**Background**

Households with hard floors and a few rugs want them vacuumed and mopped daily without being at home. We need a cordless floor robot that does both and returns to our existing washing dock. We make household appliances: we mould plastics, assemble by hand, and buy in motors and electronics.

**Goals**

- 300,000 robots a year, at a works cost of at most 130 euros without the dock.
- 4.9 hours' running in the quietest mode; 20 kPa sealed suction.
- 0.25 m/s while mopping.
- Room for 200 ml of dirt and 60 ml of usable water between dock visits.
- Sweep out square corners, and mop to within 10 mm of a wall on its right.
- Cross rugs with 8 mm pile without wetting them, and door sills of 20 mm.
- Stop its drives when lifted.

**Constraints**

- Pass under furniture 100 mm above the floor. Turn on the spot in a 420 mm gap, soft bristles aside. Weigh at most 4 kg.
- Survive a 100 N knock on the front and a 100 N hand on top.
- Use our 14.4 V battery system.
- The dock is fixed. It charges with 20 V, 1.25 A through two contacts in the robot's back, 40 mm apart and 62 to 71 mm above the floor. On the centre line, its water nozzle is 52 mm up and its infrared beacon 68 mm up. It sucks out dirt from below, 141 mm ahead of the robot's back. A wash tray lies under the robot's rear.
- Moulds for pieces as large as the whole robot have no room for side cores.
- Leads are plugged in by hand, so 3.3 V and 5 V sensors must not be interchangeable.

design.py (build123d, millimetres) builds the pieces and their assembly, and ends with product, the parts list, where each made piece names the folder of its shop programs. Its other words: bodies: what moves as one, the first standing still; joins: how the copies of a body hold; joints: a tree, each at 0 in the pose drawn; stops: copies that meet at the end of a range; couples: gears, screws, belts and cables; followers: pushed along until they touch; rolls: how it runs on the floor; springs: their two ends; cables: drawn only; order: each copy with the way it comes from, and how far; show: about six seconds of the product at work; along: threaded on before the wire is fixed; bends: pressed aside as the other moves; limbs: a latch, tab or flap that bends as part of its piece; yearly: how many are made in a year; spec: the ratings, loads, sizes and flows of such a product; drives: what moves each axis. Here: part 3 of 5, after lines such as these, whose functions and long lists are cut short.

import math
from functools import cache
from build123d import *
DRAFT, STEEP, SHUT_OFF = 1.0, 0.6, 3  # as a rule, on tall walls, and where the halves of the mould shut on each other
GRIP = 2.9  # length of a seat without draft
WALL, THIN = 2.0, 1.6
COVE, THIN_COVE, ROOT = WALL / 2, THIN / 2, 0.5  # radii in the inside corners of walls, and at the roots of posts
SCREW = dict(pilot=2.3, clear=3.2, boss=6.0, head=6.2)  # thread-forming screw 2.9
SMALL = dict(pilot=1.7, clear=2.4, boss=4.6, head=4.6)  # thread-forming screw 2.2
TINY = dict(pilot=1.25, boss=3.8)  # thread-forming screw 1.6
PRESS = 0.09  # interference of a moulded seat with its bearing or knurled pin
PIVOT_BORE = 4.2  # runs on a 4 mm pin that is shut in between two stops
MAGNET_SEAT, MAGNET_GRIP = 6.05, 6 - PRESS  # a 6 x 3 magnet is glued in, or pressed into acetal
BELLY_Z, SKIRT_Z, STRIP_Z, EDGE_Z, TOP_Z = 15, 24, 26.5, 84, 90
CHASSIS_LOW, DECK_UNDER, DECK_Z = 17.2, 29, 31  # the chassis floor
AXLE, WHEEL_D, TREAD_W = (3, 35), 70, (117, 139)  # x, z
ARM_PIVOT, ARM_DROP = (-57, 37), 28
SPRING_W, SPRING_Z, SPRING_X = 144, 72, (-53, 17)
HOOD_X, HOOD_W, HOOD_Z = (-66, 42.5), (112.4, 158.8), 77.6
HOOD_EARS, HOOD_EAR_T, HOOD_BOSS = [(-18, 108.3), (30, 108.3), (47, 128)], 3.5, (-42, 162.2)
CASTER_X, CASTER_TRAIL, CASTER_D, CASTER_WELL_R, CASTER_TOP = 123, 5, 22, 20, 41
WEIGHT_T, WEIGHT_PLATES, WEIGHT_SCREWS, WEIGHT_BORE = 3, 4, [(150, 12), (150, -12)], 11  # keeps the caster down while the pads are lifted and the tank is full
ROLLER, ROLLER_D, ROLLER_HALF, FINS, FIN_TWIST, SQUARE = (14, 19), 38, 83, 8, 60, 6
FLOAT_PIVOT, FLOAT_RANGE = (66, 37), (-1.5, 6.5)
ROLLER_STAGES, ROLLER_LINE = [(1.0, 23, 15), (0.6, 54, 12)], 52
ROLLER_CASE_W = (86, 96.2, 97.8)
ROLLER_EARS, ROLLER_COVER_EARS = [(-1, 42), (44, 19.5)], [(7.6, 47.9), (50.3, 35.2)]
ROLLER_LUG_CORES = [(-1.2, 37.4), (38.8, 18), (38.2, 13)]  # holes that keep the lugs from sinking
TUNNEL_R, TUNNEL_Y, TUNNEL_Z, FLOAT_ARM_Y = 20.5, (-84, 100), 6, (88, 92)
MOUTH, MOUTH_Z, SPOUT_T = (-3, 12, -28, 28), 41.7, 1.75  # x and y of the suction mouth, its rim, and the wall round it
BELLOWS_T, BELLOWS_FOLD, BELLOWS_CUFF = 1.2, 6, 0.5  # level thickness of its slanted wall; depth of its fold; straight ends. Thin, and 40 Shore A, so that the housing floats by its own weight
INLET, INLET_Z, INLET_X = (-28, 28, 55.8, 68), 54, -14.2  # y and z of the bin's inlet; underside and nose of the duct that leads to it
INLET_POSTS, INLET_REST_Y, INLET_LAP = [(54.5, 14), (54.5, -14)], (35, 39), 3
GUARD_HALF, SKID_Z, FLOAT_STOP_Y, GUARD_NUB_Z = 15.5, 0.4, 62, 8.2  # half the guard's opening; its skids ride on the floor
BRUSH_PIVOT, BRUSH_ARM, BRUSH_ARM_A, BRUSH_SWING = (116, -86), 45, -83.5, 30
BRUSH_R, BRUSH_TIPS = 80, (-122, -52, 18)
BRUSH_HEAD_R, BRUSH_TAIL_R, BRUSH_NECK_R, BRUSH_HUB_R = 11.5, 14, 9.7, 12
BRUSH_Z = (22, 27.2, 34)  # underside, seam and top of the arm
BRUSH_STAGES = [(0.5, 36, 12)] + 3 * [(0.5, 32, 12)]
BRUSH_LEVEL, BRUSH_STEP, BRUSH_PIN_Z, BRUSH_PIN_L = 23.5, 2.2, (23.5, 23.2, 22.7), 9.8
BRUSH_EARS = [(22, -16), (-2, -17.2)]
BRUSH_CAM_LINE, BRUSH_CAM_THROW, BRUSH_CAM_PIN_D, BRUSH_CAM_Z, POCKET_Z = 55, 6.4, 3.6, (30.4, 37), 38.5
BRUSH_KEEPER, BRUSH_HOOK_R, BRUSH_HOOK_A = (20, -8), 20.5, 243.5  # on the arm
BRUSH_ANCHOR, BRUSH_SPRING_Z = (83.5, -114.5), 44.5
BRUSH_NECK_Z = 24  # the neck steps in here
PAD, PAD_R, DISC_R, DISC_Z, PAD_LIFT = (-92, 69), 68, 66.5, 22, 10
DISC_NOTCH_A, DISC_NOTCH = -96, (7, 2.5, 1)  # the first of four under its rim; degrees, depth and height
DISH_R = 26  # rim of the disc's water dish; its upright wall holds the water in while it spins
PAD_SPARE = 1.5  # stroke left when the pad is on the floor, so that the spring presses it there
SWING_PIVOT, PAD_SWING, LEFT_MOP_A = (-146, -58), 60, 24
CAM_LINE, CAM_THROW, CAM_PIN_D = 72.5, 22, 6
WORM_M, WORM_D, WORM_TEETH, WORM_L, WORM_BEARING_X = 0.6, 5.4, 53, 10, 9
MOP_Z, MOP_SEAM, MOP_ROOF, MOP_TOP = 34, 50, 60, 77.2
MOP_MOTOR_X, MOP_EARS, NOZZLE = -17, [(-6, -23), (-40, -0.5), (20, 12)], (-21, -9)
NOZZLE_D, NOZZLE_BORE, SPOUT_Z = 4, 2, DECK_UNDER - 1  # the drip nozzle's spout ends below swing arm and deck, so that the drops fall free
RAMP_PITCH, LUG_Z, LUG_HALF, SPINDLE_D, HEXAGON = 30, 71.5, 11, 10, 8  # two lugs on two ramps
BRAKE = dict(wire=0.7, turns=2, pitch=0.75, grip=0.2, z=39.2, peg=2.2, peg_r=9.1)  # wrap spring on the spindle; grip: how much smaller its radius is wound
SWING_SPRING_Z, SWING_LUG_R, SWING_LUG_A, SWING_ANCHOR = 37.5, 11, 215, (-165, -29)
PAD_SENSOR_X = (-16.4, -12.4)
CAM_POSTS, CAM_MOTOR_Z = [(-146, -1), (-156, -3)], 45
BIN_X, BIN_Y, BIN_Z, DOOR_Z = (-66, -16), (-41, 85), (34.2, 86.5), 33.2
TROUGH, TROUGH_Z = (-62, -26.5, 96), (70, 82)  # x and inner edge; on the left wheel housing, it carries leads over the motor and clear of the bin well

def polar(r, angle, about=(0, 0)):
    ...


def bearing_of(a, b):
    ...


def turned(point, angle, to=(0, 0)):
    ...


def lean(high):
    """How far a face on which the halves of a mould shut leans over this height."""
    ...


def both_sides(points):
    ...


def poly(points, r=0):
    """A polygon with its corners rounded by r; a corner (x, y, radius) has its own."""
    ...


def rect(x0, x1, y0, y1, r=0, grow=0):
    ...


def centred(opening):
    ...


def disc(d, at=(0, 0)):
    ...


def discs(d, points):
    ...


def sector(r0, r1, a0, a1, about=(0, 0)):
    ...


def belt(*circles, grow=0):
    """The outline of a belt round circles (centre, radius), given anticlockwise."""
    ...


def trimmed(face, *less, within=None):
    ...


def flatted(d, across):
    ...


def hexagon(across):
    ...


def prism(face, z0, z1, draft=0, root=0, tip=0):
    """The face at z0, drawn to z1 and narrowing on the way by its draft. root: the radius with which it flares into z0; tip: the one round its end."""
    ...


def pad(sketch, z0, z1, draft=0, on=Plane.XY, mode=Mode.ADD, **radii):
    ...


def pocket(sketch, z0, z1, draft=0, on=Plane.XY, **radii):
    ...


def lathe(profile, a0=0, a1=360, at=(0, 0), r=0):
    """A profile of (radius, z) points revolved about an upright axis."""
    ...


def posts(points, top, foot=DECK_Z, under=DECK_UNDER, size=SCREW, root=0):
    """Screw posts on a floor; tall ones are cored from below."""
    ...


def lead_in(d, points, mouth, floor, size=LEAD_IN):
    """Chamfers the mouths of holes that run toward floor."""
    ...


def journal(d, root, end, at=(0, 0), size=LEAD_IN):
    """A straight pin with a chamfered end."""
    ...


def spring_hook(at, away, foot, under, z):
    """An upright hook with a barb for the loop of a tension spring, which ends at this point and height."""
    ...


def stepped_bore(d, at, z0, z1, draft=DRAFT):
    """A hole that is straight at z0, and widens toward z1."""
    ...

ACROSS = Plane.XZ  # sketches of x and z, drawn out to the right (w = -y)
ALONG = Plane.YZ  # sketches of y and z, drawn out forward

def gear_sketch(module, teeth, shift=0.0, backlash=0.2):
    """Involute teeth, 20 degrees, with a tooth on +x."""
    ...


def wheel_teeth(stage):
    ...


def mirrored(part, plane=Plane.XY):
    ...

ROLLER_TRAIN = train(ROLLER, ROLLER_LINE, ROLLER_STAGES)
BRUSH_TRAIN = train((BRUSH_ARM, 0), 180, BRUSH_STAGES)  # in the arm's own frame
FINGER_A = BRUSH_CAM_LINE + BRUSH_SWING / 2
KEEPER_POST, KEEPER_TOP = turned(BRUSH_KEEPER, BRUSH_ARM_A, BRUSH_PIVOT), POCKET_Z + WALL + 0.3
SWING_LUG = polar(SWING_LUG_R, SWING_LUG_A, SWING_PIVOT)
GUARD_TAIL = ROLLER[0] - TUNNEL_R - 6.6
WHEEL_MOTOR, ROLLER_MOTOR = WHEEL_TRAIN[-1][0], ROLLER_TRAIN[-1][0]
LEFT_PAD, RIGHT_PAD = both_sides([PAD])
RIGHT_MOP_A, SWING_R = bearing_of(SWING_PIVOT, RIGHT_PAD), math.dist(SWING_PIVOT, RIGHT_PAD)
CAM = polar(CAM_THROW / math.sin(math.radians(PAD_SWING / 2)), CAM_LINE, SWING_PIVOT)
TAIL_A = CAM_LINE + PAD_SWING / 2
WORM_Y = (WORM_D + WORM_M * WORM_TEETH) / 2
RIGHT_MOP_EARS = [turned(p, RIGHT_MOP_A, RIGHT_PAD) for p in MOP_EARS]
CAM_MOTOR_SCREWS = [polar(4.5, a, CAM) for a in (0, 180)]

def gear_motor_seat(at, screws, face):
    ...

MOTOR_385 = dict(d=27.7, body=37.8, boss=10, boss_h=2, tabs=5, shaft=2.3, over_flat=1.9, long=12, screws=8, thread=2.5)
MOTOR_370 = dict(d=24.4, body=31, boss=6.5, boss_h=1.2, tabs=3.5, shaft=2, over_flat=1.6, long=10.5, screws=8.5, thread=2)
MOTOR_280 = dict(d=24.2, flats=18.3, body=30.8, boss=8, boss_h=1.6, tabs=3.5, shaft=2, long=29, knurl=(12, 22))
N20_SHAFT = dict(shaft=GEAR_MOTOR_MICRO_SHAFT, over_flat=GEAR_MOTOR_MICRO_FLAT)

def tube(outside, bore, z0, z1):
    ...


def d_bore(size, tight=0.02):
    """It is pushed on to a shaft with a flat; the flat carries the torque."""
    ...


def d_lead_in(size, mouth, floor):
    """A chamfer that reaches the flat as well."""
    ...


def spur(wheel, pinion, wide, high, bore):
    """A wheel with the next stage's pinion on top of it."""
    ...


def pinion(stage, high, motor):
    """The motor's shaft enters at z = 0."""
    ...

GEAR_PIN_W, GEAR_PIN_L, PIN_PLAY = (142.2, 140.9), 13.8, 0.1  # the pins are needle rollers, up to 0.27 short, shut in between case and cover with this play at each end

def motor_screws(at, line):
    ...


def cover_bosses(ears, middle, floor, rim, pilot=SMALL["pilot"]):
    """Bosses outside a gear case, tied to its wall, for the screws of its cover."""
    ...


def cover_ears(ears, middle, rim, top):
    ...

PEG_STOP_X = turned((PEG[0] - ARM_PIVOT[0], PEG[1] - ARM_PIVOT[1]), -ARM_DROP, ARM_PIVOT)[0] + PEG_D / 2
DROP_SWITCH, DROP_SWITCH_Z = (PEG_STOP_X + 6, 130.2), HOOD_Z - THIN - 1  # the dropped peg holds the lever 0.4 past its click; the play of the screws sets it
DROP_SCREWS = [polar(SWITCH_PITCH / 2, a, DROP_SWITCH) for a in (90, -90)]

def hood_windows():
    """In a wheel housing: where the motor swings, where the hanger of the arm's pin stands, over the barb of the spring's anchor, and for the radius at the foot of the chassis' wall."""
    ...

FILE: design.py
@cache
def wheel_housing():
    (x0, x1), (w0, w1), roof = HOOD_X, HOOD_W, HOOD_Z - THIN

    def outline(g):
        r, bend = THIN_COVE + THIN + 0.5 - g, THIN_COVE + g
        return poly([(x0 + g, w0 + g, r), (x1 - g, w0 + g, r), (x1 - g, 143.4 - g, r), (25.7 - g, 143.4 - g, bend), (25.7 - g, w1 - g, r), (x0 + g, w1 - g, r)])

    with BuildPart() as housing:
        pad(outline(0), DECK_Z, HOOD_Z, 0.5, tip=THIN_COVE + THIN)
        pad([belt((at, 3.6), (polar(4.5, a, at), 3.61)) for at, a in zip(HOOD_EARS, (90, 90, 180))], DECK_Z, DECK_Z + HOOD_EAR_T, DRAFT)
        pad([disc(SCREW["boss"], HOOD_BOSS), rect(HOOD_BOSS[0] - 1, HOOD_BOSS[0] + 1, w1 - 1, HOOD_BOSS[1])], DECK_Z, DECK_Z + 10, DRAFT)
        pad(rect(ARM_PIVOT[0] - 2, ARM_PIVOT[0] + 6.6, w1 - 1, 162.1), DECK_Z, ARM_PIVOT[1] + 6.6, 0.5)  # cap over the end of the arm's pin
        pocket(outline(THIN), DECK_Z, roof, 0.5, tip=THIN_COVE)
        pocket(discs(SCREW["clear"], HOOD_EARS), DECK_Z, DECK_Z + HOOD_EAR_T)
        pocket(disc(SCREW["pilot"], HOOD_BOSS), DECK_Z, DECK_Z + 8.4, DRAFT)
        pad(rect(AXLE[0] + 6, AXLE[0] + 8.4, SPRING_W + 5, w1 - 1), roof, AXLE[1] + 19.11, STEEP)  # the loaded arm stops here
        pad(rect(PEG_STOP_X - 0.08, PEG_STOP_X + 8, 137, 139.4), roof, 69, DRAFT)  # and the dropped arm's peg here
        x = SPRING_X[1]
        pad(rect(x, x + 7.5, SPRING_W - 5, SPRING_W + 5), roof, SPRING_Z + 1.6)  # spring anchor, with a barb
        pad(rect(x, x + 3, SPRING_W - 2, SPRING_W + 2), roof, SPRING_Z - 3.2, DRAFT)
        pad(rect(x + 2, x + 4, SPRING_W - 1.8, SPRING_W + 1.8), SPRING_Z - 1.2, SPRING_Z - 3.2)
        add(hood_windows(), mode=Mode.SUBTRACT)
        pocket(rect(SPRING_X[0] - 5, x - 0.1, SPRING_W - 3.8, SPRING_W + 3.8, 1), roof, HOOD_Z)
        x, w = DROP_SWITCH
        pad(rect(x - 4, x + 2, w - 5.5, w + 5.5), roof, DROP_SWITCH_Z)
        pad(discs(TINY["boss"], DROP_SCREWS), HOOD_Z, HOOD_Z + 2.4)
        pocket(discs(TINY["pilot"], DROP_SCREWS), DROP_SWITCH_Z, HOOD_Z + 2.4)
        pocket(rect(x + 4.5, x + 15, w - 6.5, w + 6.5, 1.5), roof, HOOD_Z)  # for the switch's wires
    return housing.part


@cache
def make_left_wheel_housing():
    (x0, x1, inner), (low, top) = TROUGH, TROUGH_Z
    with BuildPart() as housing:
        add(wheel_housing())
        wall = HOOD_W[0] + (low + THIN - DECK_Z) * math.tan(math.radians(0.5))
        gutter = [(inner + THIN - 0.2, top), (inner + THIN, low + THIN, THIN_COVE), (wall, low + THIN, THIN_COVE), (wall + 0.02, low + 4), (wall + 1, low + 4), (wall + 1, low)]
        add(prism(poly([(inner, low), (inner + 0.2, top), *gutter]), x0, x1).moved(Location(ALONG)) & prism(rect(x0, x1, inner - 1, wall + 2), low, top, DRAFT))
    return housing.part


@cache
def make_right_wheel_housing():
    return mirrored(wheel_housing(), Plane.XZ)


# ---------------------------------------------------------------- caster
FORK_LOW, FORK_TOP, FORK_W = 4, DECK_UNDER - 0.5, 23
FORK_RAMPS = [(0, 20, BELLY_Z + 1.4), (-10, -20, 11)]  # it slides up on to a sill: x of each ramp's foot and end, and its height there
CASTER_PIN = dict(d=3, long=22.5, head=5, head_h=0.9, knurl=(0.2, 2.2))


@cache
def make_caster_fork():
    with BuildPart() as fork:
        pad(flatted(37, FORK_W), FORK_LOW, 26, 1)
        pocket(flatted(33.8, 19), FORK_LOW, 24, 1)
        pocket([poly([(foot, FORK_LOW), (end, FORK_LOW), (end, z)]) for foot, end, z in FORK_RAMPS], -15, 15, on=ACROSS)
        pad(disc(9.5), 26, FORK_TOP)
        pocket(disc(4.95), 24, FORK_TOP)
        pocket(disc(CASTER_PIN["d"] - PRESS, (-CASTER_TRAIL, CASTER_D / 2)), -15, 15, on=ACROSS)
    return fork.part


@cache
def make_caster_wheel():
    r = CASTER_D / 2
    with BuildPart() as wheel:
        with BuildSketch(Plane.XZ):
            with BuildLine():
                ThreePointArc((r - 2.2, -7.5), (r, 0), (r - 2.2, 7.5))
                Polyline((r - 2.2, 7.5), (r - 3.2, 7.5), (r - 3.4, 1), (3.6, 1), (3.4, 8.9), (1.75, 8.9), (1.58, 0), (1.75, -8.9), (3.4, -8.9), (3.6, -1), (r - 3.4, -1), (r - 3.2, -7.5), (r - 2.2, -7.5))
            make_face()
        revolve(axis=Axis.Z)
    return wheel.part


def caster_pin_profile():
    r, end, head = CASTER_PIN["d"] / 2, CASTER_PIN["long"], CASTER_PIN["head"] / 2
    return [(0, -CASTER_PIN["head_h"]), (head, -CASTER_PIN["head_h"]), (head, 0), (r, 0), (r, end - 0.3), (r - 0.3, end), (0, end)]


@cache
def make_caster_pin():
    with BuildPart() as part:  # knurled under its head
        add(lathe(caster_pin_profile()))
    return part.part


STEM = dict(d=5, head=8, z=22.5, head_h=1.5, top=41.5, groove=4, groove_z=38.4, groove_w=0.65)  # the stem and the fork's thrust face are greased, so that the short trail swivels the caster
GRIP_RING = dict(d=5.26, wire=0.5)  # 5.4 when free: it grips the socket and the stem turns in it, so that the caster pulls out for cleaning


@cache
def make_caster_stem():
    r, z, top = STEM["d"] / 2, STEM["z"], STEM["top"]
    with BuildPart() as stem:
        add(lathe([(0, z), (STEM["head"] / 2, z), (STEM["head"] / 2, z + STEM["head_h"]), (r, z + STEM["head_h"]), (r, top - 0.4), (r - 0.4, top), (0, top)]))
        pocket(trimmed(disc(8), disc(STEM["groove"])), STEM["groove_z"], STEM["groove_z"] + STEM["groove_w"])
    return stem.part


def weight_outline():
    left = [(104, 27.5), (130, 27.5), (136, 21.5), (158, 21.5)]
    return left + [(x, -y) for x, y in left[::-1]]


@cache
def make_caster_weight():
    with BuildPart() as plate:
        pad(poly(weight_outline(), WEIGHT_T), 0, WEIGHT_T)
        pocket([disc(WEIGHT_BORE, (CASTER_X, 0)), *discs(SCREW["clear"], WEIGHT_SCREWS)], 0, WEIGHT_T)
    return plate.part


# ---------------------------------------------------------------- roller module
CAP_Y = (ROLLER_HALF + 3, ROLLER_HALF + 11)
GUARD_HOOK_Y, GUARD_CATCH_Z = (-45, 45), 14.4


def tunnel(r):
    x, z = ROLLER
    return [trimmed(disc(2 * r, ROLLER), within=rect(x - r, x + r, z, z + r)), poly([(x - r - 0.25, TUNNEL_Z), (x + r + 0.25, TUNNEL_Z), (x + r, z), (x - r, z)])]


def web(sections, y0, y1, mode=Mode.ADD):
    """Sections of x and z, drawn from y0 to y1; the end faces lean in from the lower edge of the tunnel."""
    lean = prism(rect(-50, 100, y0, y1), TUNNEL_Z, 70, STEEP)
    add([prism(section, -y0, -y1).moved(Location(ACROSS)) & lean for section in sections], mode=mode)


def roller_room(y0, y1):
    """The inside of the tunnel between two walls."""
    vault, throat = tunnel(TUNNEL_R)
    room = (prism((vault + throat).face(), -y0, -y1).moved(Location(ACROSS)) & prism(rect(-50, 100, y0, y1), TUNNEL_Z, 70, STEEP)).solid()
    corners = room.edges().filter_by(lambda edge: edge.center().Z > TUNNEL_Z + 1 and edge.bounding_box().size.Y < 1)
    return room.fillet(THIN_COVE, corners)


# what stands out from the tunnel: x and z of its underside, and y of its faces
TUNNEL_FRONT, TUNNEL_REAR = ROLLER[0] + TUNNEL_R + 2.6, ROLLER[0] - TUNNEL_R - 2.2
TOE_X, TOE_Z = -13.9, DECK_Z + (FLOAT_PIVOT[0] + 14) * math.tan(math.radians(-FLOAT_RANGE[0]))
CASE_LUG = [(TUNNEL_FRONT, TUNNEL_Z), (ROLLER_EARS[1][0] + 3, ROLLER_EARS[1][1] - 2.4)], TUNNEL_Y[0] - 3, TUNNEL_Y[0] + 3.6
FLOAT_ARM = ([(TUNNEL_FRONT, TUNNEL_Z), (TUNNEL_FRONT + 1, ROLLER[1] + 5), (ROLLER[0] + 32, FLOAT_PIVOT[1] - 4.5), (FLOAT_PIVOT[0], FLOAT_PIVOT[1] - 4.5)],
             FLOAT_ARM_Y[0] - 0.3, FLOAT_ARM_Y[1] + 0.3)
TOE = [(TUNNEL_REAR, TUNNEL_Z), (TUNNEL_REAR - lean(TOE_Z - TUNNEL_Z), TOE_Z), (TOE_X, TOE_Z)], -74, -71  # hangs on the chassis when the floor falls away


@cache
def make_roller_housing():
    (x, z), (y0, y1), (px, pz) = ROLLER, TUNNEL_Y, FLOAT_PIVOT
    (ax, az), (bx, bz) = ROLLER_EARS
    with BuildPart() as housing:
        web(tunnel(TUNNEL_R + 1.8), y0 - WALL - 1, y1 + WALL)
        pad(rect(*MOUTH, 3.7, grow=SPOUT_T), z + 10, MOUTH_Z, DRAFT)  # spout
        pad(rect(ax - 3.4, ax + 3.4, y0 - 3, y0 + 7), z + 6, az + 3, DRAFT)  # lugs for the gear case
        web([poly([(x + TUNNEL_R, TUNNEL_Z), *CASE_LUG[0], (bx + 3, bz + 3), (x + TUNNEL_R, bz + 3)])], *CASE_LUG[1:])
        pocket(rect(-20, 60, y0 - WALL, y0 - 9), TUNNEL_Z, 70)
        pad([rect(x + s * TUNNEL_R, x + s * (TUNNEL_R + 3), y - 7, y + 7) for s in (1, -1) for y in GUARD_HOOK_Y], TUNNEL_Z, GUARD_CATCH_Z, STEEP)  # catches of the guard
        web([poly([(x, z), (x + TUNNEL_R, TUNNEL_Z), *FLOAT_ARM[0], (px, pz + 4.5), (x, pz + 4.5)]), disc(9, FLOAT_PIVOT)], *FLOAT_ARM[1:])
        web([poly([(x - TUNNEL_R, TUNNEL_Z), *TOE[0], (TOE_X + 0.2, TOE_Z + 5), (x - 10, TOE_Z + 5), (x - 10, z + 16)])], *TOE[1:])
        seat = (CAP_Y[0] + 4.55, CAP_Y[0] + 6.25)  # wall with the idle cap's seat
        add([roller_room(y0, seat[0]), roller_room(seat[1], y1)], mode=Mode.SUBTRACT)
        web([trimmed(tunnel(TUNNEL_R)[1], within=rect(-50, 100, 0, z - 7))], seat[0] - 2, seat[1] + 2, Mode.SUBTRACT)
        pocket(rect(*MOUTH, 2.2, grow=0.2), z + 10, MOUTH_Z, DRAFT)
        pocket(rect(x - 7.3, x + 7.3, CAP_Y[0], y1 - 1), TUNNEL_Z, z + 7.1, STEEP)
        pocket(disc(14.2, ROLLER), -y0 - 1, -y0 + WALL, on=ACROSS)
        pocket(discs(SCREW["pilot"], ROLLER_EARS + ROLLER_LUG_CORES), -y0 - 6, -y0 + WALL, on=ACROSS)
        pocket(disc(PIVOT_BORE, FLOAT_PIVOT), 1 - FLOAT_ARM_Y[0], -1 - FLOAT_ARM_Y[1], on=ACROSS)
    return housing.part


def roller_case_outline(grow=0):
    return belt((ROLLER, 14.7), (ROLLER_TRAIN[1][0], 19.2), (ROLLER_MOTOR, 12.6), (ROLLER_TRAIN[1][0], 19.2), grow=grow)


def roller_middle(_):
    return ROLLER_TRAIN[1][0]


ROLLER_LEVELS, IDLER_PIN_W, IDLER_PIN_L = (ROLLER_CASE_W[0] + 2.2, ROLLER_CASE_W[0] + 6.6), ROLLER_CASE_W[0] + 0.7, 11.8


@cache
def make_roller_gear_case():
    floor, rim, top = ROLLER_CASE_W
    shaft = ROLLER_TRAIN[1][0]
    with BuildPart() as case:
        pad(roller_case_outline(0.18), floor, rim, DRAFT)
        pad([belt((ROLLER_EARS[0], 3.6), (shaft, 8)), belt((ROLLER_EARS[1], 3.6), (FLOAT_PIVOT, 4.6), (shaft, 12))], floor, floor + 2.4, DRAFT)
        cover_bosses(ROLLER_COVER_EARS, roller_middle, floor, rim)
        pad(disc(9, FLOAT_PIVOT), floor, top, DRAFT)
        pocket(roller_case_outline(-THIN), rim, floor + THIN, DRAFT, tip=THIN_COVE)
        pad(disc(14, ROLLER), floor - WALL, ROLLER_LEVELS[0] - 0.1)  # journal of the drive gear
        pad(disc(5, shaft), floor, ROLLER_LEVELS[0] - 0.3)
        pocket(disc(11.3, ROLLER), floor - WALL, ROLLER_LEVELS[0], DRAFT)
        pocket(discs(SCREW["clear"], ROLLER_EARS), floor, top)
        pocket(disc(2.02, shaft), IDLER_PIN_W - PIN_PLAY, top)
        lead_in(2.02, [shaft], ROLLER_LEVELS[0] - 0.3, floor, 0.3)
        pocket(disc(PIVOT_BORE + 0.2, FLOAT_PIVOT), top, floor + 1.7, 0.5)
        pocket([disc(MOTOR_385["boss"] + 0.1, ROLLER_MOTOR), *discs(2.8, motor_screws(ROLLER_MOTOR, ROLLER_LINE))], floor, floor + THIN)
        pocket(discs(5.2, motor_screws(ROLLER_MOTOR, ROLLER_LINE)), floor + THIN, floor + THIN + THIN_COVE)  # spot faces for their heads
    return case.part


@cache
def make_roller_gear_cover():
    floor, rim, top = ROLLER_CASE_W
    with BuildPart() as cover:
        pad(roller_case_outline(), rim, top)
        cover_ears(ROLLER_COVER_EARS, roller_middle, rim, top)
        pad(disc(4.6, ROLLER_TRAIN[1][0]), top, top + 1.8)
        pocket(disc(2.02, ROLLER_TRAIN[1][0]), rim, IDLER_PIN_W + IDLER_PIN_L + PIN_PLAY)
        lead_in(2.02, [ROLLER_TRAIN[1][0]], rim, top, 0.3)
        pocket([disc(3.2, ROLLER), disc(3, ROLLER_MOTOR)], floor, top)
    return cover.part


@cache
def make_roller_idler():
    return spur(ROLLER_STAGES[1], ROLLER_STAGES[0], 3, 7.6, 2.1)


@cache
def make_roller_gear():
    floor, low = ROLLER_CASE_W[0], ROLLER_LEVELS[0]
    with BuildPart() as gear:
        pad(wheel_teeth(ROLLER_STAGES[0]), low, low + 4)
        pad(disc(11), floor - WALL, low)
        journal(3, low + 4, ROLLER_CASE_W[2], size=0.3)
        pocket(rect(0, 0, 0, 0, grow=SQUARE / 2 + 0.1), floor - WALL, floor + 3.5)
        pocket(rect(0, 0, 0, 0, grow=SQUARE / 2 + 0.4), floor - WALL, floor - WALL + 0.3, 45)
    return gear.part


CORE_D = 22


@cache
def make_roller_core():
    r, h = CORE_D / 2, ROLLER_HALF
    with BuildPart() as core:  # +z is the driven end
        add(lathe([(0, h), (r - 0.75, h), (r + 0.75, -h), (r - 1.25, -h), (r - 2.75, h - WALL), (0, h - WALL)]))
        pad(rect(0, 0, 0, 0, 0.6, grow=SQUARE / 2), h, h + 5.5)
        pocket(disc(2.6), h - WALL, h + 4)
    return core.part


@cache
def make_roller_sleeve():
    r, h = CORE_D / 2, ROLLER_HALF
    with BuildPart() as sleeve:
        star = [p for k in range(FINS) for p in (polar(r + 2.2, 360 * k / FINS - 5), polar(ROLLER_D / 2, 360 * k / FINS - 2), polar(ROLLER_D / 2, 360 * k / FINS + 2), polar(r + 2.2, 360 * k / FINS + 5), polar(r + 2.2, 360 * (k + 0.5) / FINS))]
        add(Solid.extrude_linear_with_rotation(poly(star).translate((0, 0, -h)), (0, 0, 0), (0, 0, 2 * h), FIN_TWIST))
        add(lathe([(0, h), (r - 0.75, h), (r + 0.75, -h), (0, -h)]), mode=Mode.SUBTRACT)
    return sleeve.part


@cache
def make_roller_plug():
    r, h = CORE_D / 2, ROLLER_HALF
    with BuildPart() as plug:
        add(lathe([(0, -h - 7.5), (1.7, -h - 7.5), (2.03, -h - 7.1), (2.03, -h - 3.5), (2.7, -h - 3.5), (2.7, -h - WALL), (r + 1.5, -h - WALL), (r + 1.5, -h), (r - 1.21, -h), (r - 1.25, 3.6 - h), (r - 1.65, 4 - h), (r - 2.8, 4 - h), (r - 2.9, -h), (0, -h)]))
    return plug.part


@cache
def make_roller_cap():
    with BuildPart() as cap:
        pad(rect(-7, 7, -7, 7, 3), -CAP_Y[0] - 0.5, -CAP_Y[1])
        pocket(disc(9 - PRESS), -CAP_Y[0], -CAP_Y[0] - 4.5)  # 684 bearing
        pocket(disc(7.4), -CAP_Y[0], -CAP_Y[1] + THIN)
        lead_in(9 - PRESS, [(0, 0)], -CAP_Y[0] - 0.5, -CAP_Y[1])
    return cap.part


GUARD_REACH = TUNNEL_R + 3
GUARD_RAMP = [(GUARD_REACH + 3, TUNNEL_Z - WALL), (GUARD_REACH + 11.8, 14)]  # for sills: the underside, ahead of the roller's axis and over the floor


def guard_hooks():
    """Each hook of the guard, and the window under its barb; a finger pulls it off over the 45 degree barbs."""
    catch, low = GUARD_CATCH_Z, TUNNEL_Z - WALL
    section = [(0.1, TUNNEL_Z), (0.1, catch - 0.19), (-0.75, catch + 0.66), (-0.75, catch + 1), (0.4, catch + 3.6), (1.25, catch + 3.6), (1.45, TUNNEL_Z)]
    taper = prism(rect(-1.5, 3, -5.5, 5.5), low, catch + 4, SHUT_OFF)
    hook = prism(poly(section), -6, 6).moved(Location(ACROSS)) & taper
    under_barb = poly([(0.28, low), (0.1, catch - 0.19), (-0.75, catch + 0.66), (-2, catch + 0.66), (-2, low)])
    window = prism(under_barb, -6, 6).moved(Location(ACROSS)) & taper
    places = [Pos(ROLLER[0] + s * GUARD_REACH, y) * Rot(0, 0, 90 - 90 * s) for s in (1, -1) for y in GUARD_HOOK_Y]
    return [hook.moved(place) for place in places], [window.moved(place) for place in places]

@cache
def make_roller_guard():
    (x, z), (y0, y1), low, reach = ROLLER, TUNNEL_Y, TUNNEL_Z - WALL, GUARD_REACH
    with BuildPart() as guard:
        section = [(GUARD_TAIL - x, low), *GUARD_RAMP, (reach + 11.8, 15.5), (reach + 10.4, 15.5), (reach + 2.3, TUNNEL_Z, COVE), (GUARD_TAIL - x, TUNNEL_Z)]
        pad(poly(section).translate((x, 0, 0)), -y1 - WALL, -y0 + 1.5, on=ACROSS)
        pocket(rect(x - GUARD_HALF, x + GUARD_HALF, -ROLLER_HALF - 0.5, ROLLER_HALF + 0.5, 1), low, TUNNEL_Z)
        skid = prism(poly([(x - reach, low), (x - reach + 4, SKID_Z), (x, SKID_Z), (x + reach + 3, low)]), -100, 100).moved(Location(ACROSS))
        add([skid & prism(rect(-50, 100, s * (ROLLER_HALF + 0.5), s * (ROLLER_HALF + 2.5)), low, 0, DRAFT) for s in (1, -1)])  # they close the ends of the opening, and their long noses ride up a sill
        hooks, windows = guard_hooks()
        add(hooks)
        add(windows, mode=Mode.SUBTRACT)
        pad([rect(GUARD_TAIL, GUARD_TAIL + WALL, s * FLOAT_STOP_Y - 2, s * FLOAT_STOP_Y + 2) for s in (1, -1)], TUNNEL_Z, GUARD_NUB_Z)  # meet the chassis' stops
        pad(rect(x - 5, x + 5, CAP_Y[0] + 3, CAP_Y[0] + 5), TUNNEL_Z, z - 7.1, DRAFT)  # under the idle cap
        pad(rect(x - 5, x + 5, CAP_Y[1] + 0.2, CAP_Y[1] + 2.2), TUNNEL_Z, z - 2, DRAFT)  # behind it
        pad([rect(x + 17.5, x + TUNNEL_R - 0.3, y, y + 2) for y in (y0 + 0.2, y1 - 2.2)], TUNNEL_Z, TUNNEL_Z + 2.5)  # locate it between the end walls
    return guard.part


def squeegee_section():
    """In x and z: a foot under the guard's rear bar, and a blade that leans forward to the floor."""
    x, low = ROLLER[0] - GUARD_HALF, TUNNEL_Z - WALL
    return [(x - 6, low - 1.2), (x - 0.4, low - 1.2), (x + 2.4, 0.05), (x + 4, 0.05), (x, low), (x - 6, low)]


@cache
def make_squeegee():
    with BuildPart() as blade:
        pad(poly(squeegee_section()), -ROLLER_HALF, ROLLER_HALF, on=ACROSS)
    return blade.part


FOLD_Z = (MOUTH_Z + INLET_Z) / 2


def bellows_skin(grow):
    rings = (MOUTH_Z, 0), (MOUTH_Z + BELLOWS_CUFF, 0), (FOLD_Z, BELLOWS_FOLD), (INLET_Z - BELLOWS_CUFF, 0), (INLET_Z, 0)
    return [rect(*MOUTH, 2 + grow + fold, grow=grow + fold).translate((0, 0, z)) for z, fold in rings]


@cache
def make_bellows():
    with BuildPart() as bellows:  # 12.3 high as drawn; over the float its rear side opens to 14.1 and folds to 4.4
        loft(bellows_skin(BELLOWS_T), ruled=True)
        loft(bellows_skin(0), ruled=True, mode=Mode.SUBTRACT)
    return bellows.part


@cache
def make_inlet_duct():
    (x0, x1, y0, y1), (sill, roof) = MOUTH, INLET[2:]
    bend = prism(rect(-30, x1 + 1.8, 30, roof + THIN, 8), -50, 50).moved(Location(ACROSS))
    inner_bend = prism(rect(-30, x1, 30, roof, 6.3), -50, 50).moved(Location(ACROSS))
    flange = rect(INLET_X, INLET_X + 1.9, y0 - INLET_LAP - 0.3, y1 + INLET_LAP + 0.3)
    with BuildPart() as duct:
        add(prism(rect(INLET_X + 1, x1 + 1.8, y0 - 1.9, y1 + 1.9), INLET_Z, roof + 3, DRAFT) & bend)
        pad(flange, INLET_Z, roof + INLET_LAP, STEEP)
        pad(flange, INLET_Z, sill - INLET_LAP)
        pad([rect(INLET_X, INLET_X + 5, -INLET_REST_Y[1], INLET_REST_Y[1]), rect(x1 - 5, INLET_POSTS[0][0] + 4, INLET_POSTS[1][1] - 4, INLET_POSTS[0][1] + 4, 3)], INLET_Z, INLET_Z + 1.8)
        pad([rect(x1, INLET_POSTS[0][0], y - 0.7, y + 0.7) for y in (-8, 8)], INLET_Z + 1.8, INLET_Z + 6, DRAFT)
        add([prism(rect(*MOUTH, 2), INLET_Z, roof + 1, DRAFT) & inner_bend, inlet_core()], mode=Mode.SUBTRACT)
        pocket(discs(SCREW["clear"], INLET_POSTS), INLET_Z, INLET_Z + 1.8)
    return duct.part


def inlet_core():
    return prism(rect(*INLET, 2, grow=0.1), INLET_X, MOUTH[0] + 2.5, 0.5).moved(Location(ALONG))


@cache
def make_inlet_gasket():
    with BuildPart() as gasket:
        pad(rect(*centred(INLET), 3, grow=INLET_LAP), 0, INLET_GASKET_T)
        pocket(rect(*centred(INLET), 2), 0, INLET_GASKET_T)
    return gasket.part


# ---------------------------------------------------------------- side brush: the arm lies along +x from its pivot
def brush_outline(grow=0):
    return belt(((0, 0), BRUSH_TAIL_R), ((BRUSH_ARM, 0), BRUSH_HEAD_R), grow=grow)


def brush_ears():
    return [belt((at, 2.4), ((at[0], at[1] + 3.2), 2.41)) for at in BRUSH_EARS]


def brush_level(k):
    """Underside of the wheel on shaft k, counted from the output."""
    return BRUSH_LEVEL + (len(BRUSH_STAGES) - 1 - k) * BRUSH_STEP


BRUSH_STUB_D, BRUSH_COVE = 3.5, 0.6
ARM_HOOK = (polar(BRUSH_HOOK_R, BRUSH_HOOK_A), BRUSH_HOOK_A - 90, BRUSH_Z[1], BRUSH_Z[1], BRUSH_SPRING_Z)


@cache
def make_brush_arm():
    low, seam, top = BRUSH_Z
    edge = -BRUSH_CAM_PIN_D / 2
    with BuildPart() as arm:
        pad(brush_outline(), seam, top, 1)
        fillet(arm.edges().group_by(Axis.Z)[-1], 1.6)
        pad(brush_ears(), seam, top - 1.6, 1)
        pad(disc(2 * BRUSH_TAIL_R + 3), seam, POCKET_Z - 0.2, 1)
        pad(poly([turned(p, FINGER_A - BRUSH_ARM_A) for p in ((12, edge), (27.5, edge), (27.5, edge - 2.5), (12, edge - 7))]), seam, BRUSH_CAM_Z[0] - 0.4)  # the cam bears on this finger
        pad(poly([turned(p, BRUSH_HOOK_A) for p in ((14, -1.4), (BRUSH_HOOK_R, -1.4), (BRUSH_HOOK_R, 1), (14, 1))]), seam, POCKET_Z - 0.4, DRAFT)
        spring_hook(*ARM_HOOK)
        posts([BRUSH_KEEPER], KEEPER_TOP, top, top - 1.2)
        pad(disc(2 * BRUSH_TAIL_R + 0.1), POCKET_Z - 0.2, POCKET_Z + 5, 1)
        pocket(disc(MOTOR_370["d"] + 0.6), POCKET_Z + 5, top, 1, tip=BRUSH_COVE)
        pocket(brush_outline(-1.3), seam, top - 1.2, 1, tip=BRUSH_COVE)
        for k in (1, 2, 3):
            pad(disc(3.7, BRUSH_TRAIN[k][0]), top - 1.2, brush_level(k) + 4.5, 1)
        for k, z in enumerate(BRUSH_PIN_Z, 1):
            pocket(disc(1.52, BRUSH_TRAIN[k][0]), seam, z + BRUSH_PIN_L + PIN_PLAY)
            lead_in(1.52, [BRUSH_TRAIN[k][0]], brush_level(k) + 4.5, top, 0.3)
        journal(BRUSH_STUB_D, top - 1.2, brush_level(0) - 0.2, (BRUSH_ARM, 0), 0.3)  # upper bearing of the brush's gear
        pocket(disc(1.3, (BRUSH_ARM, 0)), brush_level(0) - 0.2, top - 1.2, DRAFT)
        pocket([disc(MOTOR_370["boss"] + 0.1), *discs(2.2, both_sides([(0, MOTOR_370["screws"])]))], seam, top)
        pocket(discs(SMALL["pilot"], BRUSH_EARS), seam, top, DRAFT)
    return arm.part


BRUSH_HUB_Z = (12.5, 16, 21)  # underside, seat and rim of the brush's hub


@cache
def make_brush_arm_cover():
    low, seam, top = BRUSH_Z
    head = (BRUSH_ARM, 0)
    with BuildPart() as cover:
        pad([brush_outline(), *brush_ears()], seam - 1.2, seam)
        tub = ((0, 0), BRUSH_TAIL_R - 0.6), (BRUSH_TRAIN[2][0], 11.6)
        pad(belt(*tub), seam - 1.2, low, 1, root=ROOT)
        pocket(belt(*tub, grow=-1.3), seam, low + 1.2, 1, tip=BRUSH_COVE)
        pad(disc(2 * BRUSH_NECK_R, head), seam - 1.2, BRUSH_NECK_Z, 1)
        pad(disc(2 * BRUSH_NECK_R - 0.6, head), BRUSH_NECK_Z, BRUSH_HUB_Z[1] + 2, 1)
        pocket(disc(2 * BRUSH_NECK_R - 3.2, head), BRUSH_HUB_Z[1] + 2, seam - 1.2, 1, tip=BRUSH_COVE)
        pad(disc(9.2, head), seam - 1.2, BRUSH_HUB_Z[2], 1, root=BRUSH_COVE)
        pad(disc(5.1), low, BELLY_Z + WALL + 0.5, 1)
        pocket(disc(2.4), low + 1.2, BELLY_Z + WALL + 1.7, DRAFT)
        pad(disc(3.8, BRUSH_TRAIN[1][0]), seam - 1.2, low, 1)
        for k, (foot, floor) in enumerate(zip((seam - 1.2, low, low), BRUSH_PIN_Z), 1):
            pad(disc(3.8, BRUSH_TRAIN[k][0]), foot, brush_level(k) - 0.1, 1)
            pocket(disc(1.52, BRUSH_TRAIN[k][0]), floor - PIN_PLAY, top)
            lead_in(1.52, [BRUSH_TRAIN[k][0]], brush_level(k) - 0.1, low, 0.2)
        stepped_bore(6.15, head, BRUSH_HUB_Z[2], seam)
        pocket(discs(SMALL["clear"], BRUSH_EARS), low, seam)
    return cover.part


@cache
def make_brush_pinion():
    return pinion(BRUSH_STAGES[3], 3, MOTOR_370)


@cache
def make_brush_idler():
    return spur(BRUSH_STAGES[3], BRUSH_STAGES[2], 2, 4.4, 1.6)


@cache
def make_brush_gear():
    low = brush_level(0)
    with BuildPart() as gear:
        pad(wheel_teeth(BRUSH_STAGES[0]), low, low + 2.2)
        pad(disc(7), low, BRUSH_Z[1] + 0.05, 2)
        pad(disc(6), BRUSH_HUB_Z[2] - 0.3, low)
        pad(flatted(6, 4.6), BRUSH_HUB_Z[2] - 0.3, BRUSH_HUB_Z[1], 1)
        pocket(disc(BRUSH_STUB_D + 0.1), low + 2.2, low - 0.6)
        pocket(disc(3), low + 2.2, BRUSH_HUB_Z[2] + 2, DRAFT)
        pocket(disc(SMALL["pilot"]), BRUSH_HUB_Z[1], BRUSH_HUB_Z[2] + 2)
    return gear.part


def crank_cam(throw, pin_d, low, top, pin_end):
    """A crank for an N20 gear motor above it; its pin hangs down beside the lever that it pushes."""
    with BuildPart() as cam:
        pad(belt(((0, 0), 3.7), ((throw, 0), pin_d / 2 + 0.2)), low, low + 2.6)
        pad(disc(7), low, top, DRAFT)
        pad(disc(pin_d, (throw, 0)), low, pin_end)
        pocket(disc(pin_d - 2.4, (throw, 0)), low + 2.6, pin_end + 1.4, DRAFT)
        pocket(d_bore(N20_SHAFT), low, top)
        d_lead_in(N20_SHAFT, top, low)
    return cam.part


@cache
def make_brush_cam():
    return crank_cam(BRUSH_CAM_THROW, BRUSH_CAM_PIN_D, *BRUSH_CAM_Z, BRUSH_Z[1] + 0.4)


BRUSH_PATH = [  # an arm, with its tuft's tip on +x: x, y, z, heading, width, height
    (3.5, 6.5, 13.7, 42, 5, 1.4), (10.5, 11, 12.9, 26, 6.4, 3.2), (19.5, 14, 12.2, 12, 5.8, 4), (29, 15, 9.6, 0, 5.4, 4.7), (38.5, 14, 7, -8, 5.4, 4.7),
]
TUFT_PATH = [(34, 14.7, 8.1, 3), (39.5, 13.9, 6.8, 3), (48, 11.6, 5, 3.2), (62, 6.8, 3.2, 4.2), (BRUSH_R, 0, 2.8, 5.6)]  # x, y, z, diameter
TUFT_ROOT = math.dist(TUFT_PATH[0][:3], TUFT_PATH[1][:3])


def along_tuft(d, length):
    root, mouth = (Vector(*row[:3]) for row in TUFT_PATH[:2])
    return Solid.make_cylinder(d / 2, length, Plane(root, z_dir=mouth - root))


def tuft_sections():
    points = [Vector(*row[:3]) for row in TUFT_PATH]
    ways = [points[1] - points[0]] + [points[min(k + 1, 4)] - points[k - 1] for k in (2, 3, 4)]
    return [(row, Plane(p, x_dir=way.cross(Vector(0, 0, 1)), z_dir=way)) for row, p, way in zip(TUFT_PATH[1:], points[1:], ways)]


@cache
def make_tuft():
    with BuildPart() as tuft:
        add(along_tuft(TUFT_PATH[0][3], TUFT_ROOT))
        for off, angle in [(0, 0)] + [(1, 60 * k) for k in range(6)]:
            loft([disc(0.31 * row[3], polar(0.33 * off * row[3], angle)).moved(Location(plane)) for row, plane in tuft_sections()], ruled=True)
    return tuft.part


@cache
def make_side_brush():
    low, seat, rim = BRUSH_HUB_Z
    r = BRUSH_HUB_R
    sections = []
    for x, y, z, heading, wide, high in BRUSH_PATH:
        outline = poly([(-wide / 2, -high / 2), (wide / 2, -high / 2), (wide / 2 - 0.4, high / 2), (0.4 - wide / 2, high / 2)])
        sections.append(outline.outer_wire().moved(spot((x, y), z, heading) * Location(ALONG)))
    arm = Solid.make_loft(sections) - along_tuft(TUFT_PATH[0][3], 6)
    with BuildPart() as brush:
        add(lathe([(0, low), (r - 2, low), (r, low + 2.2), (r - 0.1, rim), (r - 1.8, rim), (r - 1.9, low + 2.2), (4.4, low + 2.2), (4.3, rim - 0.4), (0, rim - 0.4)]))
        add([arm.rotate(Axis.Z, a) for a in BRUSH_TIPS])
        pocket(flatted(6.05, 4.65).rotate(Axis.Z, BRUSH_ARM_A), rim, seat, 1)  # the flats carry the torque
        pocket(disc(SMALL["head"]), low, seat - 1.5)
        pocket(disc(SMALL["clear"]), low, seat)
    return brush.part


# ---------------------------------------------------------------- mop drive: the pad's axis is z, the motor lies toward -x
MOP_BEARING_Z = (42, MOP_ROOF - 5)  # two 6802 bearings
WIPER, WIPER_T, SLEEVE_END = (15.8, SPINDLE_D - 0.2), 2, 40.9  # a greased felt ring keeps splashes out
MOTOR_COVE = 0.65  # the largest radius that the motor's can leaves room for in the corners
CAP_Z, CAP_PIVOT_Z = MOP_TOP - THIN - 2, 71.8  # the spring's cap turns with it, on the point of a pin


def mop_rooms(grow=0, r=0):
    half = MOTOR_280["d"] / 2 + 0.2
    motor = rect(MOP_MOTOR_X - MOTOR_280["body"] - 0.2, MOP_MOTOR_X + 0.2, WORM_Y - half, WORM_Y + half, r, grow)
    return [disc(2 * (17 + grow)), motor, rect(MOP_MOTOR_X + THIN, 7.4, 8, WORM_Y + 5.3, r, grow)]


def terminal_window(way):
    """Behind the motor, in the cover (1) or the base (-1)."""
    return prism(rect(MOP_MOTOR_X - 35, MOP_MOTOR_X - 29, WORM_Y - 9.7, WORM_Y + 9.7), MOP_SEAM, MOP_SEAM + way * 4.2, SHUT_OFF)


def sensor_window():
    """The sensor looks in here, and sees the lugs of a lifted spindle pass."""
    return prism(rect(-13.5, -9.3, -2.4, 2.4), MOP_TOP, LUG_Z, SHUT_OFF)


def mop_half(outside):
    """Either half of the case, from the seam to its outside face."""
    way = 1 if outside > MOP_SEAM else -1
    pad(mop_rooms(THIN, THIN + 0.5), MOP_SEAM, outside, DRAFT)
    pad(rect(7, WORM_BEARING_X + 5, WORM_Y - 4.8, WORM_Y + 4.8), MOP_SEAM, MOP_SEAM + way * 4.8, DRAFT)
    anchors = [polar(17, bearing_of((0, 0), at)) if math.hypot(*at) < 30 else (at[0], 6) for at in MOP_EARS]
    pad([belt((at, 3.6), (anchor, 3.61)) for at, anchor in zip(MOP_EARS, anchors)], MOP_SEAM, MOP_SEAM + way * WALL)
    wheel_room, *square_rooms = mop_rooms()
    pocket(wheel_room, MOP_SEAM, outside - way * THIN, DRAFT, tip=THIN_COVE)
    for room in (prism(face, MOP_SEAM, outside - way * THIN, DRAFT) for face in square_rooms):
        add(room.fillet(MOTOR_COVE, room.edges().filter_by(lambda edge: abs(edge.center().Z - MOP_SEAM) > 1)), mode=Mode.SUBTRACT)
    pad([rect(x, x + THIN, WORM_Y - 7, WORM_Y + 7) for x in (MOP_MOTOR_X - 7, MOP_MOTOR_X - 25)], outside - way * THIN, MOP_SEAM + way * MOTOR_280["flats"] / 2)
    pocket(discs(SCREW["clear"], MOP_EARS), MOP_SEAM - 3, MOP_SEAM + 3)
    axis = (WORM_Y, MOP_SEAM)
    pocket(disc(MOTOR_280["boss"] + 0.1, axis), MOP_MOTOR_X - 1, MOP_MOTOR_X + 3, on=ALONG)
    pocket(disc(4.6, axis), 5, WORM_BEARING_X + 3.5, on=ALONG)
    pocket(disc(6, axis), WORM_BEARING_X - 0.02, WORM_BEARING_X + 3.02, on=ALONG)  # a 692 bearing takes the worm's thrust, both ways
    add(terminal_window(way), mode=Mode.SUBTRACT)


def over_nozzle():
    """The foot of the drip nozzle, widening up to the seam."""
    r = math.hypot(*NOZZLE)
    half = [(16.5, 1.9), (19.5, 1.9), (r - 1.5, 3.3), (r + 3.3, 3.3)]
    return prism(poly(half + [(u, -v) for u, v in half[::-1]]), MOP_SEAM, MOP_Z, SHUT_OFF).rotate(Axis.Z, bearing_of((0, 0), NOZZLE))


@cache
def make_mop_base():
    seat, floor = MOP_BEARING_Z[0], MOP_Z + THIN
    with BuildPart() as base:
        mop_half(MOP_Z)
        pad(disc(27.6), floor, seat + 5, DRAFT, root=THIN_COVE)
        pocket(disc(24 - PRESS), seat, seat + 5)
        lead_in(24 - PRESS, [(0, 0)], seat + 5, seat)
        pocket(disc(22.5), seat, floor, DRAFT, tip=THIN_COVE)
        pad(rect(WIPER[0] / 2 + 0.1, 12, -1.5, 1.5), floor, BRAKE["z"] - 1.5)
        pad(disc(BRAKE["peg"], (BRAKE["peg_r"], 0)), BRAKE["z"] - 1.5, seat - 0.4, STEEP)  # for the eye of the wrap spring
        pocket(disc(SPINDLE_D + 1), MOP_Z, floor)
        rib = prism(disc(38.4), MOP_Z, MOP_SEAM, STEEP) - prism(disc(35), MOP_Z, MOP_SEAM)
        add([over_nozzle() & rib, over_nozzle() & prism(disc(60), MOP_Z, floor)])  # drip nozzle, on a foot and a rib
        pad(disc(NOZZLE_D, NOZZLE), floor, MOP_Z + 9, 2)
        pad(disc(NOZZLE_D, NOZZLE), MOP_Z, SPOUT_Z, DRAFT)
        pocket(disc(NOZZLE_BORE, NOZZLE), SPOUT_Z, MOP_Z + 9, DRAFT)
    return base.part


@cache
def make_mop_cover():
    with BuildPart() as cover:
        mop_half(MOP_ROOF + THIN)
        pad(disc(27.6), MOP_ROOF, MOP_BEARING_Z[1], DRAFT, root=THIN_COVE)
        pocket(disc(24 - PRESS), MOP_BEARING_Z[1], MOP_ROOF)
        lead_in(24 - PRESS, [(0, 0)], MOP_BEARING_Z[1], MOP_ROOF)
        pad(disc(24.65), MOP_ROOF + THIN, MOP_TOP, DRAFT, root=THIN_COVE, tip=THIN_COVE + THIN)
        pocket(disc(21.5), MOP_ROOF, MOP_TOP - THIN, DRAFT, tip=THIN_COVE)
        pad(disc(2.15), MOP_TOP - THIN, CAP_PIVOT_Z + 0.8, DRAFT)
        pad(disc(2), CAP_PIVOT_Z + 0.8, CAP_PIVOT_Z, 35)
        pocket(rect(*PAD_SENSOR_X, -4.5, 4.5), MOP_ROOF + THIN, MOP_ROOF + THIN + THIN_COVE)  # seat of the sensor
        add(sensor_window(), mode=Mode.SUBTRACT)
    return cover.part


FLOOR_ANGLE, RAMP_ANGLE = (360 * stroke / RAMP_PITCH for stroke in (PAD_LIFT, PAD_LIFT + PAD_SPARE))
WORM_WHEEL_W = 3.6
WORM_WHEEL_LEAN = WORM_WHEEL_W / WORM_D / WORM_TEETH  # radians, from the middle to either face: the flanks lie at the worm's lead angle, 6.3 degrees, right hand


@cache
def ramps():
    """The top of the right sleeve: two ramps, and between them the walls that drive the lugs at either end."""
    high = MOP_BEARING_Z[1]
    foot = high + GRIP
    steps = [LUG_HALF - (RAMP_ANGLE + 2 * LUG_HALF) * k / 12 for k in range(13)]
    with BuildPart() as top:
        for start in (0, 180):
            loft([poly([(4, foot), (8.5, foot), *((r, LUG_Z + RAMP_PITCH * (a - LUG_HALF) / 360) for r in (8.5, 4))]).moved(Location(Plane.XZ)).rotate(Axis.Z, start + a) for a in steps])
            pad(sector(4, 8.5, start + LUG_HALF - 1.9, start + 180.2 - RAMP_ANGLE - LUG_HALF), foot, LUG_Z + 3, DRAFT)
        pad(disc(16), high, foot + 0.5)
        pad(disc(14.95), foot, LUG_Z + 3, 1.5, mode=Mode.INTERSECT)
    return top.part


def lift_sleeve(top):
    low, high = MOP_BEARING_Z
    teeth = [gear_sketch(WORM_M, WORM_TEETH, backlash=0.05 + abs(s) * WORM_WHEEL_LEAN * WORM_TEETH).rotate(Axis.Z, 90 + s * math.degrees(WORM_WHEEL_LEAN) / 2)
             .translate((0, 0, MOP_SEAM + s * WORM_WHEEL_W / 2)) for s in (-1, 0, 1)]  # the half of each flank that would overhang in the mould is straight
    with BuildPart() as sleeve:
        add(top)
        journal(15 + PRESS, high + GRIP, SLEEVE_END)
        pad(disc(17.4), MOP_SEAM, low + 5, 3)
        pad(disc(17.4), MOP_SEAM, high, 3)
        loft(teeth, ruled=True)
        for s in (1, -1):
            add(lathe([(r, MOP_SEAM + s * z) for r, z in ((8.8, 2), (13.5, 2), (13.1, 1), (9.2, 1))]), mode=Mode.SUBTRACT)
        add(lathe([(0, SLEEVE_END), (5.17, SLEEVE_END), (5.08, MOP_SEAM), (5.42, MOP_TOP), (0, MOP_TOP)]), mode=Mode.SUBTRACT)
    return sleeve.part


@cache
def make_right_lift_sleeve():
    return lift_sleeve(ramps())


@cache
def make_left_lift_sleeve():
    return lift_sleeve(mirrored(ramps(), Plane.XZ))


SOCKET_Z = DISC_Z + 4  # floor of the disc's hexagon socket
MOP_SPRING_Z = (SOCKET_Z + 4.6, CAP_Z)


@cache
def make_spindle():
    with BuildPart() as spindle:
        journal(SPINDLE_D, LUG_Z + 3, SOCKET_Z + 7, size=0.3)
        pad(hexagon(HEXAGON), SOCKET_Z, SOCKET_Z + 7)
        pad([sector(4, 7.3, a + 0.3 - LUG_HALF, a + LUG_HALF - 0.3) for a in (0, 180)], LUG_Z, LUG_Z + 3)  # opposed, so that the drive doesn't press the shank to its bore
        pocket(disc(6.7), LUG_Z + 3, MOP_SPRING_Z[0], STEEP)
        pocket(disc(MAGNET_GRIP), SOCKET_Z, SOCKET_Z + 3)
    return spindle.part


@cache
def make_spring_cap():
    with BuildPart() as cap:
        pad(disc(6), CAP_Z, CAP_Z + 1)
        pad(disc(4.3), CAP_Z, CAP_PIVOT_Z - 1.2, 2)
        pocket(disc(2.3), CAP_Z + 1, CAP_PIVOT_Z)
        lead_in(2.3, [(0, 0)], CAP_Z + 1, CAP_Z)
    return cap.part


@cache
def make_wiper():
    return tube(*WIPER, 0, WIPER_T)


BRAKE_R, BRAKE_EYE_R, BRAKE_EYE_A = (SPINDLE_D + BRAKE["wire"]) / 2 - 0.02, (BRAKE["peg"] + BRAKE["wire"]) / 2 + 0.02, 240
BRAKE_LEAVES = math.degrees(math.acos((BRAKE_R - BRAKE_EYE_R) / BRAKE["peg_r"]))  # where its straight leg leaves the eye and meets the coil


def brake_path():
    pitch, rise = BRAKE["pitch"], BRAKE["pitch"] * BRAKE_EYE_A / 360
    low = -(BRAKE["turns"] * pitch + rise) / 2
    eye = Edge.make_helix(pitch, rise, BRAKE_EYE_R).rotate(Axis.Z, BRAKE_LEAVES - BRAKE_EYE_A).translate((BRAKE["peg_r"], 0, low))
    coil = Edge.make_helix(pitch, BRAKE["turns"] * pitch, BRAKE_R, (0, 0, low + rise)).rotate(Axis.Z, BRAKE_LEAVES)
    return [eye, Edge.make_line(eye @ 1, coil @ 0), coil]


@cache
def make_wrap_spring():
    """Mopping, it unwinds and drags with 14 N mm; in reverse it winds tight and holds the spindle with 80, where lifting takes 30."""
    eye, leg, coil = brake_path()
    with BuildPart() as spring:
        with BuildSketch(Plane(eye @ 0, z_dir=eye % 0)):
            Circle(BRAKE["wire"] / 2)
        sweep(path=Wire([eye, leg, coil]))
    return spring.part


WORM_LEAD, WORM_ROOT, WORM_TIP = math.pi * WORM_M, WORM_D - 2.5 * WORM_M, WORM_D + 2 * WORM_M
WORM_GAP_TIP, WORM_BORE = 0.5, MOTOR_280["shaft"]  # width of the groove's floor; the reamed bore is pressed on the knurl of the motor's shaft


@cache
def make_worm():
    half = WORM_GAP_TIP / 2 + (WORM_TIP + 0.4 - WORM_ROOT) / 2 * math.tan(math.radians(20))
    groove = poly([(WORM_ROOT / 2, -WORM_GAP_TIP / 2), (WORM_TIP / 2 + 0.2, -half), (WORM_TIP / 2 + 0.2, half), (WORM_ROOT / 2, WORM_GAP_TIP / 2)]).moved(Location(Plane.XZ))
    one_turn = Solid.sweep(groove, Edge.make_helix(WORM_LEAD, WORM_LEAD, WORM_D / 2), is_frenet=True)
    with BuildPart() as worm:
        add(Solid.make_cylinder(WORM_TIP / 2, WORM_L, Plane((0, 0, -WORM_L / 2), x_dir=(0, 1, 0))))
        for k in range(-4, 4):
            add(one_turn.translate((0, 0, k * WORM_LEAD)), mode=Mode.SUBTRACT, clean=False)
        add(prism(disc(WORM_BORE), -WORM_L, WORM_L), mode=Mode.SUBTRACT, clean=False)
    return worm.part


@cache
def make_pad_disc():
    z, r = DISC_Z, DISC_R
    with BuildPart() as part:
        top = [(r - 0.05, z + 1.8), (r - 0.7, z + 2.5), (58, z + 2.5, COVE), (54, z + 4.8), (DISH_R, z + 4.8), (DISH_R - 0.2, z + 2.2, COVE), (6.5, z + 2.2, COVE), (6.3, SOCKET_Z + 6), (0, SOCKET_Z + 6)]
        add(lathe([(0, z), (26.4, z), (29, z + 2.7, COVE), (53.4, z + 2.7, COVE), (57.6, z), (r, z), *top]))
        pad([rect(26, 57.3, -0.7, 0.7).rotate(Axis.Z, a) for a in range(0, 360, 30)], z, z + 2.8)  # ribs behind the cloth
        span, deep, high = DISC_NOTCH
        pocket([sector(r - deep, r + 1, a - span / 2, a + span / 2) for a in range(DISC_NOTCH_A, DISC_NOTCH_A + 360, 90)], z, z + high)
        pocket(hexagon(HEXAGON + 0.2), SOCKET_Z, SOCKET_Z + 6)
        pocket(disc(MAGNET_SEAT), SOCKET_Z, SOCKET_Z - 3)
        pocket(discs(3, [polar(math.hypot(*NOZZLE), 15 + a) for a in range(0, 360, 30)]), z, z + 3)  # water holes
    return part.part


PILE_T, BACKING_T, BACKING_D, TUFTS, CLOTH_HOLE, FILLER_D = 5, 1.5, 2 * DISC_R - 2, 48, 30, 110
HOOK_SHEET, HOOK_SHEET_T = (2 * DISC_R - 6, 53), 0.5


@cache
def make_hook_sheet():
    return tube(*HOOK_SHEET, 0, HOOK_SHEET_T)


@cache
def make_pad_backing():
    return tube(BACKING_D, CLOTH_HOLE, 0, BACKING_T)


def pile_outline():
    """The chenille's fringe: tufts of three lengths."""
    return [polar(r, 360 * (k + f) / TUFTS) for k in range(TUFTS) for tip in [PAD_R - (0, 1.6, 0.7)[k % 3]] for r, f in ((PAD_R - 6, -0.3), (tip, -0.14), (tip, 0.14), (PAD_R - 6, 0.3))]


def chenille(hole):
    with BuildPart() as pile:
        pad(poly(pile_outline()), 0, PILE_T)
        pocket(disc(hole), 0, PILE_T)
    return pile.part


@cache
def make_pad_pile():
    return chenille(CLOTH_HOLE)


@cache
def make_pad_fringe():
    return chenille(FILLER_D)


@cache
def make_pad_sponge():
    return tube(FILLER_D, CLOTH_HOLE, 0, PILE_T)


# ---------------------------------------------------------------- swing of the right pad
SWING_PLATE_Z, SWING_HUB_Z = (DECK_Z + 0.3, MOP_Z - 0.2), 52
SWING_HOOK = (SWING_LUG, bearing_of(SWING_ANCHOR, SWING_LUG), SWING_PLATE_Z[1], SWING_PLATE_Z[0], SWING_SPRING_Z)
SHIELD_R, SHIELD_A = 158, (-142.5, -121)


@cache
def make_swing_arm():
    low, high = SWING_PLATE_Z
    tail = [turned(p, TAIL_A, SWING_PIVOT) for p in ((0, CAM_PIN_D / 2), (45, CAM_PIN_D / 2), (45, 6.5), (22, 11), (0, 8))]
    web = [SWING_PIVOT, polar(32, -39, SWING_PIVOT), polar(SHIELD_R - 1, SHIELD_A[0]), polar(SHIELD_R - 0.5, sum(SHIELD_A) / 2), polar(SHIELD_R - 1, SHIELD_A[1]), RIGHT_PAD]
    with BuildPart() as arm:
        pad([belt((SWING_PIVOT, 7), (RIGHT_PAD, 19)), poly(web), poly(tail), sector(SHIELD_R - 12, SHIELD_R, *SHIELD_A), belt((RIGHT_PAD, 10), (RIGHT_MOP_EARS[2], 4)), belt((SWING_PIVOT, 7), (SWING_LUG, 3))], low, high)
        pad(sector(SHIELD_R - 2.4, SHIELD_R, *SHIELD_A), high, 76, STEEP)  # closes the opening
        pad(disc(11, SWING_PIVOT), high, SWING_HUB_Z, DRAFT)
        pocket(disc(7, SWING_PIVOT), low, SWING_HUB_Z, DRAFT)
        spring_hook(*SWING_HOOK)
        posts(RIGHT_MOP_EARS, MOP_SEAM - WALL, high, low)
        pocket([disc(16, RIGHT_PAD), disc(6, turned(NOZZLE, RIGHT_MOP_A, RIGHT_PAD))], low, high)
    return arm.part


@cache
def make_swing_cam():
    return crank_cam(CAM_THROW, CAM_PIN_D, MOP_Z + 0.4, CAM_MOTOR_Z - 4, DECK_Z + 0.6)


@cache
def make_cam_bracket():
    with BuildPart() as bracket:
        pad(belt((CAM, 8), (CAM_POSTS[0], 3.8), (CAM_POSTS[1], 3.8)), CAM_MOTOR_Z - WALL, CAM_MOTOR_Z)
        pocket(discs(SCREW["clear"], CAM_POSTS), CAM_MOTOR_Z - WALL, CAM_MOTOR_Z)
        gear_motor_seat(CAM, CAM_MOTOR_SCREWS, CAM_MOTOR_Z)
    return bracket.part


# ---------------------------------------------------------------- bin, ducts and tank
FLAP_T, FLAP_LAP, GASKET_EDGES, FAN_MOUNT, DOOR_SEAL_W = 3, 3, (-0.8, 3.6), (37, 27), 3.4
GASKET_T, INLET_GASKET_T, FAN_MOUNT_T, DOOR_SEAL_T = 4, 3, 3, 1.5  # foam, each squeezed by a third
BIN_MIDDLE, CATCH_Z, BIN_LUGS, BIN_LUG_Z = sum(BIN_X) / 2, DOOR_Z + 16, (-24, 70), 79
INLET_FLAP_T, INLET_HINGE_Z = 0.5, INLET[3] + 1
INLET_FLAP = (INLET[0] - 2, INLET[1] + 2, INLET[2] - 2 - INLET_HINGE_Z, 3)  # about its hinge line; the strip above is glued inside the bin
